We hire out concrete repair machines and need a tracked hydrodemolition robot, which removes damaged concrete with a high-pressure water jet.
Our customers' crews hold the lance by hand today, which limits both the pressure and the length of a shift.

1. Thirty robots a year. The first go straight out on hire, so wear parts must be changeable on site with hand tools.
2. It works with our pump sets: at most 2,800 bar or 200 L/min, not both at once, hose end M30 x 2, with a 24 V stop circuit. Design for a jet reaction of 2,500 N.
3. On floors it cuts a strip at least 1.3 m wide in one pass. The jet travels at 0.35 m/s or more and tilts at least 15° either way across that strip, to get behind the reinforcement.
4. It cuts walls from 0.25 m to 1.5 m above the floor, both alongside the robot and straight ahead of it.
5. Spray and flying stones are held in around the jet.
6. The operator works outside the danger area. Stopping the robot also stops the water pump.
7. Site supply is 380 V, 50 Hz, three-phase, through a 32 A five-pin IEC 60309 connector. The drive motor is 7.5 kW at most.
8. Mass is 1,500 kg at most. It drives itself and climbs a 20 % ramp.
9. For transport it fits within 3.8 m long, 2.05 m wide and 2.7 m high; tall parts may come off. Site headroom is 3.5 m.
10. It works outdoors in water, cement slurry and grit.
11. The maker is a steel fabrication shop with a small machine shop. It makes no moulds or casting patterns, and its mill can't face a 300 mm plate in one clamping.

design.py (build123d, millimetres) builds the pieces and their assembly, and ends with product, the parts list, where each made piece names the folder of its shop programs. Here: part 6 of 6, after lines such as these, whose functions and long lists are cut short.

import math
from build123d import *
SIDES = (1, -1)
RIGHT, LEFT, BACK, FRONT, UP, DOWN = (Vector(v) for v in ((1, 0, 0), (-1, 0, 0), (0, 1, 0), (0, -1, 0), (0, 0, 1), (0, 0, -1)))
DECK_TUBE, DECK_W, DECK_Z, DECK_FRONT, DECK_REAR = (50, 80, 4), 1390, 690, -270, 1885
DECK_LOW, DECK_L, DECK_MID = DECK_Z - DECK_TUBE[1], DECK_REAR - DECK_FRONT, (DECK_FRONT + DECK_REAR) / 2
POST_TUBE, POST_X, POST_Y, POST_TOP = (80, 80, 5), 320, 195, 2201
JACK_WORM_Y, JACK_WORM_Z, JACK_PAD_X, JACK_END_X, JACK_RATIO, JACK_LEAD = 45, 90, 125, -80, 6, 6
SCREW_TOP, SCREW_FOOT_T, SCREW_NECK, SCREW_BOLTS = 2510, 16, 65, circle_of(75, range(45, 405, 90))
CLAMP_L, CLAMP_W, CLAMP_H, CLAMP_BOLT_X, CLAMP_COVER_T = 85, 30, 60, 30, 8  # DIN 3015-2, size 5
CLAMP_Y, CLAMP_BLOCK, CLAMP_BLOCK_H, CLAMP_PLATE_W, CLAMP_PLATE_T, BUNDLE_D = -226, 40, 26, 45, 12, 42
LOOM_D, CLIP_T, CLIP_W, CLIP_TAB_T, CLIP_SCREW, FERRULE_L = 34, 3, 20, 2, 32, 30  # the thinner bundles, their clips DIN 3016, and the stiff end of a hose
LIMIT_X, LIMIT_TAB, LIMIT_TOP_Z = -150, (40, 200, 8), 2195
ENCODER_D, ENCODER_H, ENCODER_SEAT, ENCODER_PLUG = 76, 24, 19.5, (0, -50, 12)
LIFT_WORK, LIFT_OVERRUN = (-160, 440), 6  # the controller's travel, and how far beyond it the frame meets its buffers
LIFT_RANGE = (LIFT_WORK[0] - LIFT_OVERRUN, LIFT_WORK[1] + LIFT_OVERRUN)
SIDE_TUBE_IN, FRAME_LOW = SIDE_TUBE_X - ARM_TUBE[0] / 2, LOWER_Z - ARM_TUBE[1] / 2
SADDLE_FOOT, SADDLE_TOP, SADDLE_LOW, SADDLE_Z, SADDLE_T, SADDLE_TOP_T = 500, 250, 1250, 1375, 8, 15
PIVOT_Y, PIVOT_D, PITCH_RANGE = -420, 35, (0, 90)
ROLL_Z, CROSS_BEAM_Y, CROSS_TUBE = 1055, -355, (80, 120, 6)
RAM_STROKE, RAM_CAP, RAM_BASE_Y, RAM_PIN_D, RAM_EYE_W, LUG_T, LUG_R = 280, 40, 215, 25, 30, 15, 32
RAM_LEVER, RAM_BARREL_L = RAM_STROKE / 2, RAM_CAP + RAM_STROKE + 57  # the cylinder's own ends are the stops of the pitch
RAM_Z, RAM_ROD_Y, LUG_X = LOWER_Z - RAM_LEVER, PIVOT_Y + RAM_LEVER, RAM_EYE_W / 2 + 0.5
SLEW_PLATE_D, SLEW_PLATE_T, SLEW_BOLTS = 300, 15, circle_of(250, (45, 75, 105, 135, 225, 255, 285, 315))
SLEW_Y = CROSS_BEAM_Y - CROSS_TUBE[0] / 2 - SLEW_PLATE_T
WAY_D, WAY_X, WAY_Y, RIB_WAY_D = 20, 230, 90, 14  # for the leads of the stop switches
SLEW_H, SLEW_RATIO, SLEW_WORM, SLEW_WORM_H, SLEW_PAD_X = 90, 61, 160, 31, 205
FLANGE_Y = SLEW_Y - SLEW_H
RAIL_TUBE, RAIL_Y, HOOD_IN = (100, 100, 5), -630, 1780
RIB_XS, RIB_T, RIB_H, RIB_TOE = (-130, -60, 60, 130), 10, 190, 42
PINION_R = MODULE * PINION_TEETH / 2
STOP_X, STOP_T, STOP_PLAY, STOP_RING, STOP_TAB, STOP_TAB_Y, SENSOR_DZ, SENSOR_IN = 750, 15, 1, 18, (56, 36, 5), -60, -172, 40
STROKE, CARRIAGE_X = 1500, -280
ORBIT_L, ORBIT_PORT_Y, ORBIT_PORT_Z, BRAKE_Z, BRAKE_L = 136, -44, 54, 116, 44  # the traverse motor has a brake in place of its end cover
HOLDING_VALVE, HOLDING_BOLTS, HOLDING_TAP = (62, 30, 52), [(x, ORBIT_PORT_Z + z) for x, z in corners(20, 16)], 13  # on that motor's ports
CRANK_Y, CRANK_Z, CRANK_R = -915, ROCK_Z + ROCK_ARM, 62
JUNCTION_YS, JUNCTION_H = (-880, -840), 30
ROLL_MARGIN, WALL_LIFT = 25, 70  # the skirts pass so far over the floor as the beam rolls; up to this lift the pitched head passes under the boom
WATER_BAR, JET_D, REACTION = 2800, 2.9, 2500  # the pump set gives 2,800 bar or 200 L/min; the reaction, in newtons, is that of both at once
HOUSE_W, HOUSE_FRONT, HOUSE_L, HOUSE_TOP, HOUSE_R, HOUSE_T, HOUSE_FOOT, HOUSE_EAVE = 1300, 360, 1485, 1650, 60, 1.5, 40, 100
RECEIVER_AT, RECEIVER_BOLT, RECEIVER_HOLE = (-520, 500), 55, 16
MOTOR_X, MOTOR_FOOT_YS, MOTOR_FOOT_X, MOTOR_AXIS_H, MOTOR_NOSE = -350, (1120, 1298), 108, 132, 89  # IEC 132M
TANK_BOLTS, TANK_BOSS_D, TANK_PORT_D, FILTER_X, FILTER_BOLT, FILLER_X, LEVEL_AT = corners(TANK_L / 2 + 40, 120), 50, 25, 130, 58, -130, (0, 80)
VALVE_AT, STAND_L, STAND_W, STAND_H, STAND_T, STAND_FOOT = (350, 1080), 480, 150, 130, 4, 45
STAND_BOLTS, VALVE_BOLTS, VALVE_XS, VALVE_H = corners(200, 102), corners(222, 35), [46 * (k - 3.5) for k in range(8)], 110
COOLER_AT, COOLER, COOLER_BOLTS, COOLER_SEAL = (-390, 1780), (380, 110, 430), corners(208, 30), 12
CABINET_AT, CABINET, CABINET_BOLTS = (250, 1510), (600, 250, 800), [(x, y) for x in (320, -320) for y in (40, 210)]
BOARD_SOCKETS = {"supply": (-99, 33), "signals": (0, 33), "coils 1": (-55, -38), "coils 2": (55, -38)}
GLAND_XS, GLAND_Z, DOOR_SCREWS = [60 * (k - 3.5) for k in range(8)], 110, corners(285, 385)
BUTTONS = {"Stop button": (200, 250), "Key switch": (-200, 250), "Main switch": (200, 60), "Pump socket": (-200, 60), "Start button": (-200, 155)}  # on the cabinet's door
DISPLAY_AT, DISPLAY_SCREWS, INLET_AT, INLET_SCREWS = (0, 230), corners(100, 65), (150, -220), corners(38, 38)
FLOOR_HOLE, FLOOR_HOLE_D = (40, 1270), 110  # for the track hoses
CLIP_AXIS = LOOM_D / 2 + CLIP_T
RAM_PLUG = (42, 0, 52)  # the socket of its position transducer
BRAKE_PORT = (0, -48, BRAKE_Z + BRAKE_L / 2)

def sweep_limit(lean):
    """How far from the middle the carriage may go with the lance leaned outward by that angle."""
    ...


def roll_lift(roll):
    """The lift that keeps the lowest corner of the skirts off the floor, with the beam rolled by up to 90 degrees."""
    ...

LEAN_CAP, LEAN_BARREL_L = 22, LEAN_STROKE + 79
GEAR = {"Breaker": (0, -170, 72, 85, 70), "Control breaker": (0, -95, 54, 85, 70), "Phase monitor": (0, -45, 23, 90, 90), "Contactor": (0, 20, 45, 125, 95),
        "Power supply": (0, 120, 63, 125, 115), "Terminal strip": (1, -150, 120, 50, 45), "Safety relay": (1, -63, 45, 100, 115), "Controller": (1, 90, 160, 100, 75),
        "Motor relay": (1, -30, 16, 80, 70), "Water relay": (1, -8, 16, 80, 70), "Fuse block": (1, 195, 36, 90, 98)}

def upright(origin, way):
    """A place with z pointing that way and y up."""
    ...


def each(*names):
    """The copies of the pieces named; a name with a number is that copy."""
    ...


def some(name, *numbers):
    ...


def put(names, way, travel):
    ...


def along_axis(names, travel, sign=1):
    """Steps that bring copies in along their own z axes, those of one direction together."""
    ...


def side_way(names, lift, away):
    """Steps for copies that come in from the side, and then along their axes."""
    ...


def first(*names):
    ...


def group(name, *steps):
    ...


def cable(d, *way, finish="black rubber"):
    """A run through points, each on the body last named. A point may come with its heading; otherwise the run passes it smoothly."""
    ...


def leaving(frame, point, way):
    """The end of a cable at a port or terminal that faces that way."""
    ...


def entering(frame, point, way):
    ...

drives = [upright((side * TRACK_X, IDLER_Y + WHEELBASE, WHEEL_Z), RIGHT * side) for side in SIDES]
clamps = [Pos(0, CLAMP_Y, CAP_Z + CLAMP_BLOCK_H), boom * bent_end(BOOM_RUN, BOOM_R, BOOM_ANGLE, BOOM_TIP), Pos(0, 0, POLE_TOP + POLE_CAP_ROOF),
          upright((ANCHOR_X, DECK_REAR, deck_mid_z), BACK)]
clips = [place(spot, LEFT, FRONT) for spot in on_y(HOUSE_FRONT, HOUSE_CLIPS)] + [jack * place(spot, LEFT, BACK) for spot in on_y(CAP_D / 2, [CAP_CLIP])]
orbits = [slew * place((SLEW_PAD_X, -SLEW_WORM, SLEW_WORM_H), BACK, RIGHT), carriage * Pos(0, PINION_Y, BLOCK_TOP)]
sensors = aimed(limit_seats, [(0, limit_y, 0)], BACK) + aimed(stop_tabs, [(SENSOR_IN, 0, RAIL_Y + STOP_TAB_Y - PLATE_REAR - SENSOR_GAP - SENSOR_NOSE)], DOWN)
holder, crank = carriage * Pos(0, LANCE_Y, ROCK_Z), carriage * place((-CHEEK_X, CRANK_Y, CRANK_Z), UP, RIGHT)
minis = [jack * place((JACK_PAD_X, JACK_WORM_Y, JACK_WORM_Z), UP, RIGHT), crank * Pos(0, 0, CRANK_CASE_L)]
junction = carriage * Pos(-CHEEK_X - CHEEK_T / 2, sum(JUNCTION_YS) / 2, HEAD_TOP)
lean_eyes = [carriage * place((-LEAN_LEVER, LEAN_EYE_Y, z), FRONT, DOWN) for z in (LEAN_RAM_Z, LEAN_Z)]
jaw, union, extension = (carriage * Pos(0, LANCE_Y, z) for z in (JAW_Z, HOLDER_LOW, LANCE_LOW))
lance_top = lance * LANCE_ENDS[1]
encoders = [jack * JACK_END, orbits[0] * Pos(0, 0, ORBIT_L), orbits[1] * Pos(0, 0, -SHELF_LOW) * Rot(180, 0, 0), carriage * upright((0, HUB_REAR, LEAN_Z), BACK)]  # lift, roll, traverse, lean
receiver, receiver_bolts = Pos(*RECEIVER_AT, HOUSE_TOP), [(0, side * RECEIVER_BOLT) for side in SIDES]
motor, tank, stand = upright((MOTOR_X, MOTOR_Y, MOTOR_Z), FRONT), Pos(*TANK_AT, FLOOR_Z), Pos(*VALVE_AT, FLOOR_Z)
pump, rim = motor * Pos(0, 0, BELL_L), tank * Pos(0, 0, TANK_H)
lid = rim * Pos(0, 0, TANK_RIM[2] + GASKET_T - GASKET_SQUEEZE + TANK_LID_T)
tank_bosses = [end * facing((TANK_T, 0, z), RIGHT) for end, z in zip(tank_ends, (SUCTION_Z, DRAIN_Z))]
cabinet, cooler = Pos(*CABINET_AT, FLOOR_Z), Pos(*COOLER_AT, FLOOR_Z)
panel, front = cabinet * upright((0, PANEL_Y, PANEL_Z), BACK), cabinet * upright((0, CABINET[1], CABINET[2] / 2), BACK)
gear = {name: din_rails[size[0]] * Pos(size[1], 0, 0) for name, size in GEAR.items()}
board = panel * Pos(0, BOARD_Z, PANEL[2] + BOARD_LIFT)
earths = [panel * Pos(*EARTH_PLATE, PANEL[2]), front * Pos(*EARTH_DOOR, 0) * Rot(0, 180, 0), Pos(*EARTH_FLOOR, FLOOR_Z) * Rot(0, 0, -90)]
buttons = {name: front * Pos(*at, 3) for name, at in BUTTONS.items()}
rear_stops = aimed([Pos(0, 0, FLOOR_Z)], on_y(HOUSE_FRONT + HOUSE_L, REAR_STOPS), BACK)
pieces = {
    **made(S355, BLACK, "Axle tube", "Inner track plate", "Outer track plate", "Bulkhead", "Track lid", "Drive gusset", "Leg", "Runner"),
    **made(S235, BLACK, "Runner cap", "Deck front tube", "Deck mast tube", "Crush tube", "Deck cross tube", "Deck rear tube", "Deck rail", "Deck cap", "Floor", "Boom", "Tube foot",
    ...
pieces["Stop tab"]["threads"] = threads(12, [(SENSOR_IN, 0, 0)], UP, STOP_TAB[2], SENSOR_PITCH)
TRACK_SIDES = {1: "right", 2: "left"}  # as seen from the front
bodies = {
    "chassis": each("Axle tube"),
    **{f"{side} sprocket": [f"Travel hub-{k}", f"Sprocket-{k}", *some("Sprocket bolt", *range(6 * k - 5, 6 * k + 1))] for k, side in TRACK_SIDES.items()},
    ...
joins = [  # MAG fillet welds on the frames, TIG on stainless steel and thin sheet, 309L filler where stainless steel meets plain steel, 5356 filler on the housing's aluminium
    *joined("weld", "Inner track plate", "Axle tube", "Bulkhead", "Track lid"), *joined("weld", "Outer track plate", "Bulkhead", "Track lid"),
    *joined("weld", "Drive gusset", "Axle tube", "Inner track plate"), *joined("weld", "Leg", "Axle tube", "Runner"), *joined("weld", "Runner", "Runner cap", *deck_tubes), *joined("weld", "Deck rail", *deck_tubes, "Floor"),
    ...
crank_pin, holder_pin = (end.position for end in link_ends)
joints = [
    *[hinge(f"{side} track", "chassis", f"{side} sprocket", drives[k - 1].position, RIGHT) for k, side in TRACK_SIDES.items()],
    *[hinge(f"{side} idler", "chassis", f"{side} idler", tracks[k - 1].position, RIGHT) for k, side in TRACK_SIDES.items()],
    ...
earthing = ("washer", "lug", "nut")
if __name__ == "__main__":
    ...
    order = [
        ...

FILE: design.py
        group("power unit", first("Motor stator", "Motor rotor"), put("Motor bearer", DOWN, 40), *along_axis("Motor bolt", 60), *along_axis("Motor nut", 20),
              put("Coupling", FRONT, 80), *along_axis("Coupling screw", 30), put("Bell housing", FRONT, 170), *along_axis("Bell bolt", 160),
              *side_way(["Bell washer", "Bell nut"], BACK * 21, lambda p: RIGHT * math.copysign(150, p.X - MOTOR_X)), put(["Pump", "Pump shaft"], FRONT, 60), *along_axis("Pump bolt", 130)),
        *along_axis("Motor mount", 30), put("@power unit", UP, 100), *along_axis("Mount bolt", 40), put("@tank", UP, 400),
        group("panel", first("Mounting plate"), put("DIN rail", BACK, 30), *along_axis("DIN screw", 25), *along_axis("DIN nut", 25),
              *[put(name, RIGHT, 500) for name in sorted(GEAR, key=lambda name: -GEAR[name][1])], *along_axis("Earth stud-1", 30), *[put(f"Earth {name}-1", BACK, 30) for name in earthing],
              *along_axis("Standoff", 25), put("Valve board", BACK, 30), *along_axis("Board screw", 20)),
        group("cabinet door", first("Cabinet door"), put([*(f"{name}-1" for name in BUTTONS), "Display", "Mains inlet"], BACK, 70), *along_axis(some("Ring nut", 1, 2, 3, 4, 5), 60), *along_axis("Front screw", 70),
              *along_axis("Front nut", 40), *along_axis("Earth stud-2", 30), *[put(f"Earth {name}-2", FRONT, 30) for name in earthing]),
        group("cabinet", first("Cabinet"), *along_axis(["Gland", "Small gland"], 30), put("@panel", BACK, 260), *along_axis("Panel bolt", 260), put("@cabinet door", BACK, 70), *along_axis("Cabinet screw", 25)),
        group("valves", first("Valve stand"), put("Valve bank", UP, 60), *along_axis("Valve bolt", 40), *along_axis("Valve nut", 140)),
        put("@valves", UP, 100), put("Cooler", UP, 100), put("@cabinet", UP, 500), *along_axis("Unit bolt", 30),
        group("door", first("Door"), *[put([f"Hinge pin leaf-{k}", f"Hinge eye leaf-{k}"], RIGHT, 30) for k in (1, 2)]),
        group("left wall", first("Housing left"), *along_axis("Clinch nut", 20)),
        group("housing", first("Housing roof"), put("Roof rib", DOWN, 40), put("Housing right", RIGHT, 40), put("@left wall", LEFT, 40), put("Housing front", FRONT, 40), put("Housing rear", BACK, 40),
              put("Door stop", LEFT, 40), put("@door", RIGHT, 40), put("Edge trim", DOWN, 200), put("Cooler seal", FRONT, 30),
              put(["Lock body", "Lock spindle"], RIGHT, 40), *along_axis("Ring nut-6", 40), put("Lock tongue", LEFT, 40),
              *along_axis("Lock screw", 25), put("Receiver", UP, 30), *along_axis("Receiver screw", 30), *along_axis("Receiver nut", 30),
              *along_axis(some("Stop button", 2, 3), 70), *along_axis(some("Ring nut", 7, 8), 60), *(step for name in ("Hose clip", "Clip screw", "Clip nut") for step in along_axis(some(name, 1, 2), 30))),
        {"put": ["@housing"], "path": [list(BACK * 6), list(UP * 850)]}, *along_axis("Housing bolt", 30), put("Hatch", LEFT, 40), *along_axis("Hatch screw", 25),
    ]

    # Supply rails
    #   380 V 3~, 16 A: from the inlet straight to the main switch, then the breaker of 25 A; from there through the contactor the pump motor (15 A, 4 x 2.5 mm2),
    #     and through the control breaker of 2 A the phase monitor and the power supply. The cabinet's plate, its cover and the chassis each have an earth stud on a bared spot.
    #   24 V, 10 A, from the power supply through the fuse block's four electronic channels to the terminal strip, which carries nothing but 24 V and earth:
    #     2 A: controller 0.4 A, display 0.4 A, safety relay 0.2 A, the two interface relays. 2 A: receiver 0.2 A, switches 0.1 A, encoders and transducer 0.3 A. 4 A: cooler fan 3.3 A.
    #     5 A, through the safety relay's contacts of 8 A: the contactor's coil, and the valve board with a fuse of 1 A for each of its sixteen coils (0.5 A, eight at a time at most).
    #   Oil, 160 bar, 23 L/min: tank, strainer, pump, valve bank, cooler, filter, tank. The bank's inlet passes the spare flow at the load's pressure, not the relief valve's.
    #     The cooler's air comes in through the left wall and leaves through the rear wall.
    #   Water, 2,800 bar: the hose belongs to the pump set. The clamp behind the deck takes its drag, and the clamp on the pole only carries its last loop.
    #     It is screwed to the water coupling, and its whip check is shackled to the right cheek.
    # Drives: each has one spool of the valve bank, with two coils on two outputs of the valve board, which the controller pulses.
    #   Spools 1 and 2: the travel motors and their brakes, through the floor. Spools 3 and 4: the pitch cylinder and the roll motor, by the loop under the lift frame.
    #   Spools 5 to 7: the traverse motor, the lean cylinder and the rocking motor, by the wrapped bundle over the mast and the boom. Spool 8: the lift motor, behind the mast.
    #   Each spool has its flow control. Port reliefs: lift 75 bar (13 Nm, 20 kN at the jack), roll 140 bar, traverse 145 bar, lean and rocking 50 bar.
    #   The traverse spool vents both lines at rest: the brake closes and the holding valve shuts the motor's ports, so the carriage stays on an upright rail without power or hoses.
    # Inputs of the controller: two lift switches, two stop switches, two pulse channels of each travel motor, oil level, oil temperature, the filter switch,
    #   the phase monitor, the start button and the safety relay's state. By CAN: the display, the receiver, the encoders of lift, roll, traverse and lean, and the pitch cylinder's transducer.
    # The three stop buttons and the receiver's two stop contacts, which also open when the radio is lost, lie in series in both channels of the safety relay, each by a four-core lead.
    #   It drops the contactor and all coils, stops the water pump, and tells the controller by its signal contact.
    #   The key switch only resets it. The controller's motor relay lies in series with it in the contactor's coil, and its water relay in the water pump's stop circuit:
    #   both close only after a new start command, and open on wrong phases, low or hot oil, a stalled sweep or a limit passed.
    # A bundle or a cable with several cores is one run from its first port; its tees, and the inserts of glands that pass several leads, are left out
    bank = stand * Pos(0, 0, STAND_H)
    spool = lambda k, side=-1: leaving(bank, (VALVE_XS[k - 1], side * 24, VALVE_H), UP)
    through = lambda clamp, way: [leaving(clamp, way * end * CLAMP_W / 2 + UP * (CLAMP_PLATE_T + CLAMP_H / 2), way) for end in (-1, 1)]
    pitch_barrel = upright((0, RAM_BASE_Y, RAM_Z), FRONT)
    under_frame = Vector(470, -40, FRAME_LOW - 30)
    clipped = [((clip * Pos(0, 0, CLIP_AXIS)).position, UP) for clip in clips]
    valve_y = ORBIT_PORT_Y - HOLDING_VALVE[1] / 2
    valve_port = lambda side: entering(orbits[1], (-HOLDING_VALVE[0] / 2, valve_y, ORBIT_PORT_Z + side * HOLDING_VALVE[2] / 4), LEFT)

    def lean_hose(y, z, top, r=48):
        """From the junction to a port of the lean cylinder: straight through both ferrules, and between them up in a loop that pays out as the head leans."""
        start, end = leaving(junction, (-48, y, JUNCTION_H / 2), LEFT), entering(lean_eyes[0], (0, 32, z), BACK)
        a, b = (point + LEFT * FERRULE_L for point, _ in (start, end))
        rise, fall = (point + (LEFT + UP) * r for point in (a, b))
        crown = (((rise.X + fall.X) / 2, (rise.Y + fall.Y) / 2, top), (fall.X - rise.X, fall.Y - rise.Y, 0))
        return cable(10, "lance head", start, (a, LEFT), (rise, UP), "lean barrel", crown, (fall, DOWN), (b, RIGHT), end)

    hoses = [
        # From the boom's clamp to the junction this bundle is 2,250 long; with the carriage at the foot of the upright rail it needs 2,140
        cable(BUNDLE_D, "chassis", spool(6), ((435, 880, 1110), FRONT), (462, 670, 950), ((468, 450, 790), FRONT), (480, 240, 900), (492, 172, 1200), (500, 172, 1670), (508, 178, 1915),
              (490, 190, 2090), (412, 200, 2228), ((270, 200, 2250), LEFT), ((-135, 200, 2240), LEFT), ((-270, 65, 2240), FRONT), ((-135, -68, 2244), RIGHT), *through(clamps[0], FRONT),
              (0, -470, 2312), (0, -635, 2265), *through(clamps[1], BACK), ((-145, -900, 1800), (-6, -6, -5)),
              "carriage", ((80, -1380, 1305), (2, -4, -9)), (65, -1380, 1105), (-40, -1250, 1025), (-240, -1015, 1215), (-340, -895, 1150), "lance head", entering(junction, (-24, 0, JUNCTION_H), UP)),
        # The lift motor's hoses are clipped to the housing and the cap, and pass behind the way of the sleeve covers
        cable(LOOM_D, "chassis", spool(8), ((520, 910, 1080), FRONT), (520, 735, 950), (520, 555, 775), (525, 290, 795), *clipped[:2],
              (495, 345, 1675), (465, 400, 1765), (350, 465, 1825), (180, 405, 1875), clipped[2], (145, 285, 2180), (170, 255, 2255), (195, 175, 2300), entering(minis[0], (0, -30, 80), FRONT)),
        cable(LOOM_D, "chassis", spool(4), ((345, 930, 1050), FRONT), (385, 760, 900), (412, 540, 735), ((420, 360, 725), FRONT), (500, 110, 725), (645, -100, 750), (705, -185, 900),
              "lift frame", (635, -90, 1075), (under_frame, LEFT)),
        *[cable(12, "lift frame", (under_frame, LEFT), (300, y / 4, RAM_Z - 10), (170, 0.8 * y, RAM_Z - 40), "pitch barrel", entering(pitch_barrel, (9, 35, z), RIGHT)) for y, z in ((157, RAM_CAP + 18), (-132, RAM_BARREL_L - 30))],
        # The roll motor's hoses stay above the mast base, and drop between its front edge and the cross beam
        cable(20, "lift frame", (under_frame, LEFT), (250, -60, 1130), (110, -90, 1140), (80, -275, 1050), (185, -305, 925), "cradle", entering(orbits[0], (0, -44, 54), FRONT)),
        *[cable(28, "chassis", spool(k, 1), (x + 40, 1190, 1060), ((x, FLOOR_HOLE[1], 900), DOWN), ((x, FLOOR_HOLE[1], DECK_LOW), DOWN), (x + side * 10, 1340, 370),
                entering(drive, (0, 0, -200), DOWN)) for k, side, drive in zip((2, 1), SIDES, drives) for x in [FLOOR_HOLE[0] + side * 25]],
        cable(12, "lance head", leaving(junction, (-38, 24, JUNCTION_H), UP), (-400, -850, 1030), "carriage", (-465, -850, 1160), (-420, -815, 1200), valve_port(-1)),
        cable(12, "lance head", leaving(junction, (-38, -24, JUNCTION_H), UP), (-400, -890, 1035), "carriage", (-455, -870, 1185), (-405, -820, 1220), valve_port(1)),
        cable(6, "carriage", leaving(orbits[1], (0, valve_y - 8, ORBIT_PORT_Z + HOLDING_VALVE[2] / 2), UP), leaving(orbits[1], Vector(BRAKE_PORT) + (0, -24, -24), UP),
              entering(orbits[1], BRAKE_PORT, FRONT), finish="zinc steel"),  # releases the brake
        lean_hose(-14, LEAN_CAP + 18, 1125), lean_hose(8, LEAN_BARREL_L - 30, 1005),
        *[cable(10, "lance head", leaving(junction, (12, y, JUNCTION_H / 2), RIGHT), ((CARRIAGE_X + 110, CRANK_Y + 20 + dy, 912), RIGHT), ((CARRIAGE_X + 150, CRANK_Y + 10 + dy, 870), DOWN),
                entering(minis[1], (0, -dy, 110), UP))
          for y, dy in ((-25, -12), (-12, 12))],
        cable(32, "chassis", leaving(tank_bosses[0], (0, 0, 64), UP), ((100, 690, 800), BACK), ((-30, 815, 850), LEFT), entering(pump, (44, 0, 66), RIGHT)),
        cable(20, "chassis", leaving(pump, (-44, 0, 66), LEFT), ((-490, 815, 970), UP), ((-390, 830, 1080), RIGHT), (-100, 950, 1000), entering(bank, (-208, -20, 55), LEFT)),
        cable(20, "chassis", leaving(bank, (-208, 20, 55), LEFT), ((-110, 1260, 900), BACK), ((-110, 1660, 800), BACK), entering(cooler, (COOLER[0] / 2, 0, 70), RIGHT)),
        cable(20, "chassis", leaving(cooler, (140, 0, COOLER[2]), UP), ((-250, 1620, 1280), FRONT), (-210, 1000, 1220), entering(lid, (FILTER_X, 45, 38), BACK)),
    ]

    device = lambda name, x, end=-1: (gear[name], (x, end * (GEAR[name][3] / 2 - 6), 0.7 * GEAR[name][4]), UP)
    button = lambda name, x=0: (buttons[name], (x, 0, -45), DOWN)
    socket = lambda name: (board, (*BOARD_SOCKETS[name], 12), UP)
    gland = lambda k, dx=0, dz=0: [leaving(cabinet, (GLAND_XS[k - 1] + dx, y, GLAND_Z + dz), FRONT) for y in (30, -35)]
    lug = lambda k: [leaving(earths[k - 1], (0, 20, 3.45), BACK), leaving(earths[k - 1], (0, 45, 35), UP)]
    duct_y, EARTH = CABINET_AT[1] + 160, "#8fb024 plastic"

    def square_run(d, a, b):
        """The way between two ends in the cabinet: out from the plate, up or down, and across."""
        gap, r = b[0] - a[0], 3.5 * d
        if abs(gap.Z) < 2.5 * r or abs(gap.X) < 2.5 * r:
            return [(((a[0].X + b[0].X) / 2, duct_y, (a[0].Z + b[0].Z) / 2), (gap.X, 0, gap.Z))]
        rise, across, corner = UP * math.copysign(1, gap.Z), RIGHT * math.copysign(1, gap.X), Vector(a[0].X, duct_y, b[0].Z)
        return [(corner - UP * gap.Z + rise * r, rise), (corner - rise * r, rise), (corner + across * r, across), (corner + RIGHT * gap.X - across * r, across)]

    def inside(d, start, end, finish="grey plastic"):
        """A lead between two terminals in the cabinet."""
        a, b = leaving(*start), entering(*end)
        return cable(d, "chassis", a, *square_run(d, a, b), b, finish=finish)

    def outgoing(d, start, port, *way):
        """A lead from a terminal through a gland."""
        return cable(d, "chassis", leaving(*start), *square_run(d, leaving(*start), port[0]), *port, *way)

    tail = lambda k: entering(sensors[k - 1], (0, 0, 34), UP)
    encoder_plug = lambda k: entering(encoders[k - 1], ENCODER_PLUG, FRONT)
    plug_box = lambda side: entering(bank, (0, side * 150, 12), BACK * side)
    to_arch = lambda dx, dz=0: [(590 + dx, 1380, 740 + dz), (615 + dx, 1080, 705 + dz), (560 + dx, 760, 704 + dz), (380 + dx, 480, 704 + dz), ((365 + dx, HOUSE_FRONT, 704 + dz), FRONT)]
    to_receiver = lambda k: [((460 + 6 * k, 1440, 850), UP), ((460 + 6 * k, 1480 + 6 * k, 1540), UP), ((400, 1480 + 6 * k, 1605), LEFT), ((-460, 1480 + 6 * k, 1605), LEFT),
                             *[((RECEIVER_AT[0] - 5 * k, y, 1605), FRONT) for y in (1420, RECEIVER_AT[1] + 35)], entering(receiver, (-5 * k, 0, -8), DOWN)]
    wires = [
        inside(10, (front, (*INLET_AT, -22), DOWN), button("Main switch", -4)), inside(10, button("Main switch", 4), device("Breaker", 0, 1)),
        inside(8, device("Breaker", 22), device("Contactor", 0, 1)), inside(8, device("Breaker", -22), device("Control breaker", 0, 1)),
        inside(5, device("Control breaker", -12), device("Phase monitor", 0, 1)), inside(5, device("Control breaker", 12), device("Power supply", 0, 1)),
        inside(5, device("Power supply", 0), device("Fuse block", 0, 1)), inside(7, device("Fuse block", 0), device("Terminal strip", 0)),
        cable(5, "chassis", *lug(1), leaving(earths[0], (0, 72, 65), BACK), entering(*device("Terminal strip", -50)), finish=EARTH),
        cable(5, "chassis", *lug(2), leaving(earths[1], (0, 150, 70), BACK), entering(*device("Terminal strip", -43)), finish=EARTH),
        cable(5, "chassis", leaving(*device("Terminal strip", -25)), *square_run(5, leaving(*device("Terminal strip", -25)), gland(3)[0]), *gland(3), (170, 1430, 790),
              *[(point, -heading) for point, heading in lug(3)[::-1]], finish=EARTH),
        inside(5, (front, (INLET_AT[0] + 20, INLET_AT[1], -22), DOWN), device("Terminal strip", -35), EARTH),
        inside(4, device("Terminal strip", 30, 1), device("Controller", -60, 1)), inside(4, device("Terminal strip", -30, 1), device("Safety relay", -5, 1)),
        inside(4, device("Phase monitor", 0), device("Controller", 0, 1)), inside(4, button("Start button"), device("Controller", 30, 1)),
        inside(4, device("Safety relay", 5, 1), device("Motor relay", -4, 1)), inside(4, device("Motor relay", 4, 1), device("Contactor", 14)), inside(4, device("Controller", -30), device("Motor relay", 0)),
        inside(4, device("Safety relay", 0, 1), device("Water relay", -4, 1)), inside(4, device("Water relay", 4, 1), button("Pump socket")), inside(4, device("Controller", -20), device("Water relay", 0)),
        inside(5, button("Stop button"), device("Safety relay", 6)), inside(4, button("Key switch"), device("Safety relay", -6)),
        inside(4, device("Safety relay", 15, 1), device("Controller", -30, 1)),  # the safety relay's state
        inside(5, device("Controller", 50), device("Terminal strip", 45, 1)),  # 24 V for the sensors
        inside(5, device("Safety relay", 0), socket("supply")), inside(6, device("Controller", 0), socket("signals")),
        inside(5, (front, (*DISPLAY_AT, -32), DOWN), device("Controller", 60, 1)),
        outgoing(13, device("Contactor", -8), gland(1), (-60, 1370, 880), (-170, 1230, 990), entering(motor, (65, 150, -125), RIGHT)),
        outgoing(6, device("Terminal strip", 50), gland(2), (20, 1400, 770), (-200, 1470, 800), entering(cooler, (0, -COOLER[1] / 2 - 85, COOLER[2] / 2), FRONT)),
        outgoing(5, device("Controller", 70), gland(2, -4, 4), (60, 1350, 1050), (-200, 850, 1290), entering(lid, (*LEVEL_AT, 40), UP)),
        outgoing(5, device("Controller", 60), gland(2, 4, 4), (80, 1350, 1050), (-120, 800, 1330), entering(lid, (FILTER_X, 0, 65), UP)),
        outgoing(12, socket("coils 1"), gland(4), plug_box(1)),
        outgoing(12, socket("coils 2"), gland(5), (480, 1380, 800), ((628, 1200, 790), FRONT), ((628, 900, 790), FRONT), ((470, 790, 810), LEFT), plug_box(-1)),
        *[cable(4, "chassis", leaving(bank, (0.3 * x + math.copysign(6, x), side * 150, 12), BACK * side), (bank * Pos(0.65 * x, side * 185, 31)).position,
                entering(bank, (x, side * 135, 50), BACK * side)) for side in SIDES for x in VALVE_XS],
        # The receiver's supply, its stop contacts and its CAN
        *[outgoing(5, start, gland(8, 5 * k), *to_receiver(k)) for k, start in ((1, device("Terminal strip", 40)), (0, device("Safety relay", -18)), (-1, device("Controller", -40)))],
        *[outgoing(5, device("Safety relay", x), port, ((port[0][0].X, 1440, 850), UP), ((port[0][0].X, 1480, 1470), UP), ((port[0][0].X, 1530, 1520), BACK),
                   ((stop.position.X, 1740, stop.position.Z), BACK), entering(stop, (0, 0, -45), DOWN)) for x, port, stop in zip((-12, 14), (gland(7, -5, 0), gland(6, 0, 5)), rear_stops)],
        outgoing(4, device("Controller", -70), gland(6, -5, 0), *to_arch(-10), (280, 315, 705), (-60, 320, 720), (-140, 330, 900), tail(1)),
        outgoing(4, device("Controller", -60), gland(6, 5, 0), *to_arch(0), (280, 300, 705), (-40, 305, 720), ((-110, 320, 950), UP), ((LIMIT_X, 320, 1940), UP), tail(2)),
        outgoing(6, device("Controller", -50), gland(6, 0, -5), *to_arch(10), (470, 110, 715), (625, -125, 740), (683, -205, 900), "lift frame", (615, -115, 1075), (430, -70, 1125),
                 (220, -120, 1130), (170, -200, 1060), (200, -250, 1000), "cradle", ((WAY_X, CROSS_BEAM_Y + 40, ROLL_Z), FRONT), ((WAY_X - 50, CROSS_BEAM_Y, ROLL_Z), LEFT),
                 ((50, CROSS_BEAM_Y, ROLL_Z), LEFT), ((0, SLEW_Y + SLEW_PLATE_T, ROLL_Z), FRONT), "beam", ((0, FLANGE_Y, ROLL_Z), FRONT)),
        *[cable(4, "beam", ((0, FLANGE_Y, ROLL_Z), FRONT), *[((side * x, RAIL_Y + WAY_Y, ROLL_Z), RIGHT * side) for x in (RIB_XS[2] - RIB_T, STOP_X - 300)],
                (side * (STOP_X - 210), RAIL_Y + WAY_Y, ROLL_Z - 120), (side * (STOP_X - 150), RAIL_Y + 80, ROLL_Z - 270),  # a loop lets the stop slide
                f"{name} stop", (side * (STOP_X - 70), RAIL_Y + 50, ROLL_Z - 230), tail(k + 2)) for side, (k, name) in zip(SIDES, TRACK_SIDES.items())],
        outgoing(5, device("Controller", 20), gland(7, 0, 5), *to_arch(-8, 8), ((265, 335, 716), LEFT), ((-30, 340, 725), LEFT), ((-100, 338, 850), UP), ((-95, 320, 2180), UP), (-92, 240, 2295), encoder_plug(1)),
        outgoing(5, device("Controller", 30), gland(7, 5, 0), *to_arch(2, 8), (462, 105, 724), (617, -130, 746), (675, -211, 900), "lift frame", (609, -122, 1075), ((430, -80, 1118), LEFT),
                 (250, -95, 1105), (200, -175, 1050), (250, -285, 995), "cradle", (335, -335, 897), encoder_plug(2)),
        outgoing(5, device("Controller", 35), gland(7), *to_arch(10, 8), (468, 102, 726), (621, -134, 750), (679, -215, 900), "lift frame", (611, -126, 1073), ((430, -74, 1112), LEFT),
                 (280, 10, 1090), (150, 140, 1078), "pitch barrel", entering(pitch_barrel, RAM_PLUG, RIGHT)),
        # The lead of the carriage's encoders runs inside the wrapped bundle, from the valve bank to the junction
        outgoing(5, device("Controller", 40), gland(7, 0, -5), (470, 1380, 960), (440, 1180, 1020), entering(bank, (VALVE_XS[5], -24, VALVE_H + 20), BACK)),
        cable(5, "lance head", leaving(junction, (-48, 26, 24), LEFT), (CARRIAGE_X - 160, -830, 865), "carriage", (CARRIAGE_X - 160, -850, 750), (CARRIAGE_X - 112, -820, 675), (CARRIAGE_X - 45, -715, 680), encoder_plug(4)),
        # The bus runs on from the lean encoder to the traverse encoder, behind the carriage's plate
        cable(5, "carriage", leaving(encoders[3], ENCODER_PLUG, FRONT), ((CARRIAGE_X + 28, -678, 720), (2, -1, 0)), ((CARRIAGE_X + 52, -692, 760), UP), (CARRIAGE_X + 42, -692, 850),
              ((CARRIAGE_X, -670, 988), UP), encoder_plug(3)),
        *[outgoing(4, device("Controller", 10 + side * 3), gland(2, side * 4, -4), (x, FLOOR_HOLE[1] + 70, 800), ((x, FLOOR_HOLE[1] + 32, DECK_Z), DOWN), ((x, FLOOR_HOLE[1] + 32, DECK_LOW), DOWN),
                   (x + side * 30, 1400, 380), entering(drive, (0, 35, -200), DOWN)) for side, drive in zip(SIDES, drives) for x in [FLOOR_HOLE[0] + side * 8]],
    ]
    cables = hoses + wires

    attack, level = 25, {"pitch": 0, "beam roll": 0}
    right_end, left_end = (side * sweep_limit(attack) - CARRIAGE_X for side in SIDES)
    product = {
        "name": "Tracked hydrodemolition robot", "yearly": 30, "pieces": pieces, "bodies": bodies, "joins": joins, "joints": joints, "order": order, "cables": cables,
        # The cheeks are screwed to the cradle back, in line on a mandrel, before their dowel holes are reamed; the three stay a set
        "tolerances": {"together": [["Cradle back", "Right cheek"], ["Cradle back", "Left cheek"]]},
        "stops": [{"joint": "lift", "at": LIFT_RANGE[0], "between": ["Striker-1", "Buffer-1"]}, {"joint": "lift", "at": LIFT_RANGE[1], "between": ["Cross member-3", "Top buffer-1"]},
                  *[{"joint": "pitch", "at": at, "between": ["Pitch rod-1", "Pitch barrel-1"]} for at in PITCH_RANGE]],
        "loops": [{"between": ["pitch rod", "cradle"], "at": [0, RAM_ROD_Y, RAM_Z], "axis": list(RIGHT)},
                  {"between": ["lean rod", "lance head"], "at": list(lean_eyes[1].position), "axis": list(FRONT)},
                  {"between": ["link", "lance"], "at": list(holder_pin), "axis": list(RIGHT)}],
        "couples": [*[{"follows": f"{side} idler", "drive": f"{side} track", "between": [f"Idler-{k}", f"Sprocket-{k}"], "belt": f"Track-{k}"} for k, side in TRACK_SIDES.items()],
                    {"follows": "jack wheel", "drive": "lift", "ratio": -360 / JACK_LEAD, "between": ["Jack wheel-1", "Jack screw-1"], "unit": True},
                    {"follows": "jack worm", "drive": "jack wheel", "ratio": JACK_RATIO, "between": ["Jack worm-1", "Jack wheel-1"], "unit": True},
                    {"follows": "slew worm", "drive": "beam roll", "ratio": SLEW_RATIO, "between": ["Slew worm-1", "Slew ring-1"], "unit": True},
                    {"follows": "pinion", "drive": "traverse", "ratio": math.degrees(1 / PINION_R), "between": ["Pinion-1", "Rack-1"]}],
        "springs": [{"copy": "Screw cover-1", "from": ["lift frame", [0, 0, SADDLE_Z + SCREW_NECK]], "to": ["chassis", [0, 0, POST_TOP]]}],
        "bends": [[lip, "Lance extension-1"] for lip in each("Slot lip")],
        "rolls": {"along": list(FRONT), "wheels": [[f"{side} track", f"Sprocket-{k}"] for k, side in TRACK_SIDES.items()]},
        "drives": [
            *[{"joint": f"{side} track", "by": [f"Travel motor-{k}", f"Travel hub-{k}"], "rated": 1400, "peak": 2000, "speed": 70, "brake": True} for k, side in TRACK_SIDES.items()],
            {"joint": "lift", "by": ["Mini motor-1", "Mini shaft-1"], "rated": 15000, "peak": 20000, "speed": 26},  # the screw locks itself
            {"joint": "pitch", "by": ["Pitch barrel-1", "Pitch rod-1"], "rated": 4000, "peak": 4400, "speed": 5},
            {"joint": "beam roll", "by": ["Roll motor-1", "Roll shaft-1"], "rated": 3000, "peak": 3600, "speed": 6},  # the worm locks itself
            {"joint": "traverse", "by": ["Traverse motor-1", "Traverse shaft-1"], "rated": 3000, "peak": 3300, "speed": 400, "brake": True},
            {"joint": "lean", "by": ["Lean barrel-1", "Lean rod-1"], "rated": 200, "peak": 295, "speed": 60},
            {"joint": "rocking", "by": ["Mini motor-2", "Mini shaft-2"], "rated": 6, "peak": 8, "speed": 1800},
            {"joint": "pump", "by": ["Motor stator-1", "Motor rotor-1"], "rated": 49, "peak": 110, "speed": 8700}],
        "tools": [{"on": "Lance holder-1", "at": list(holder.position), "payload_kg": round(REACTION / 9.81)}],
        "carries": [{"on": ["Nozzle-1"], "newtons": REACTION, "way": list(UP)}],
        "show": [{"move": {**level, "lift": -130, "lean": attack, "traverse": left_end}, "seconds": 0.5},  # the hood comes down on the slab
                 {"move": {**level, "traverse": right_end, "rocking": 1800}, "seconds": 1.1, "steady": True},  # one sweep
                 {"move": {**level, "lean": -attack, "roll": -250}, "seconds": 0.4},  # a step back
                 {"move": {**level, "traverse": left_end, "rocking": 3600}, "seconds": 1.1, "steady": True},
                 {"move": {**level, "lift": 0, "lean": 0}, "seconds": 0.3},
                 {"move": {**level, "pitch": PITCH_RANGE[1], "lift": WALL_LIFT}, "seconds": 0.8},  # the hood turns to a wall
                 {"move": {**level, "pitch": PITCH_RANGE[1], "traverse": right_end, "rocking": 5400}, "seconds": 0.9, "steady": True},
                 {"move": {**level, "traverse": -CARRIAGE_X}, "seconds": 0.6},
                 {"move": {**level, "lift": LIFT_WORK[1]}, "seconds": 0.4},
                 {"move": {**level, "beam roll": 55}, "seconds": 0.5, "steady": True},
                 *[{"move": {**level, "beam roll": roll, "lift": roll_lift(roll)}, "seconds": seconds, "steady": True} for roll, seconds in ((70, 0.25), (80, 0.12), (90, 0.12))],  # and to a side wall
                 {"move": {**level, "beam roll": 90, "traverse": left_end, "rocking": 6480}, "seconds": 0.6, "steady": True}],
        "spec": {"grams": 1500000, "volts": 380, "watts": 7500,
                 "mates": [["Water coupling-1", "M30x2"]],
                 "flows": [{"of": "water", "bar": WATER_BAR, "in": list((lance_top * Pos(0, 0, 20)).position), "out": list((extension * Pos(0, 0, -33)).position), "bore": JET_D}]},
    }
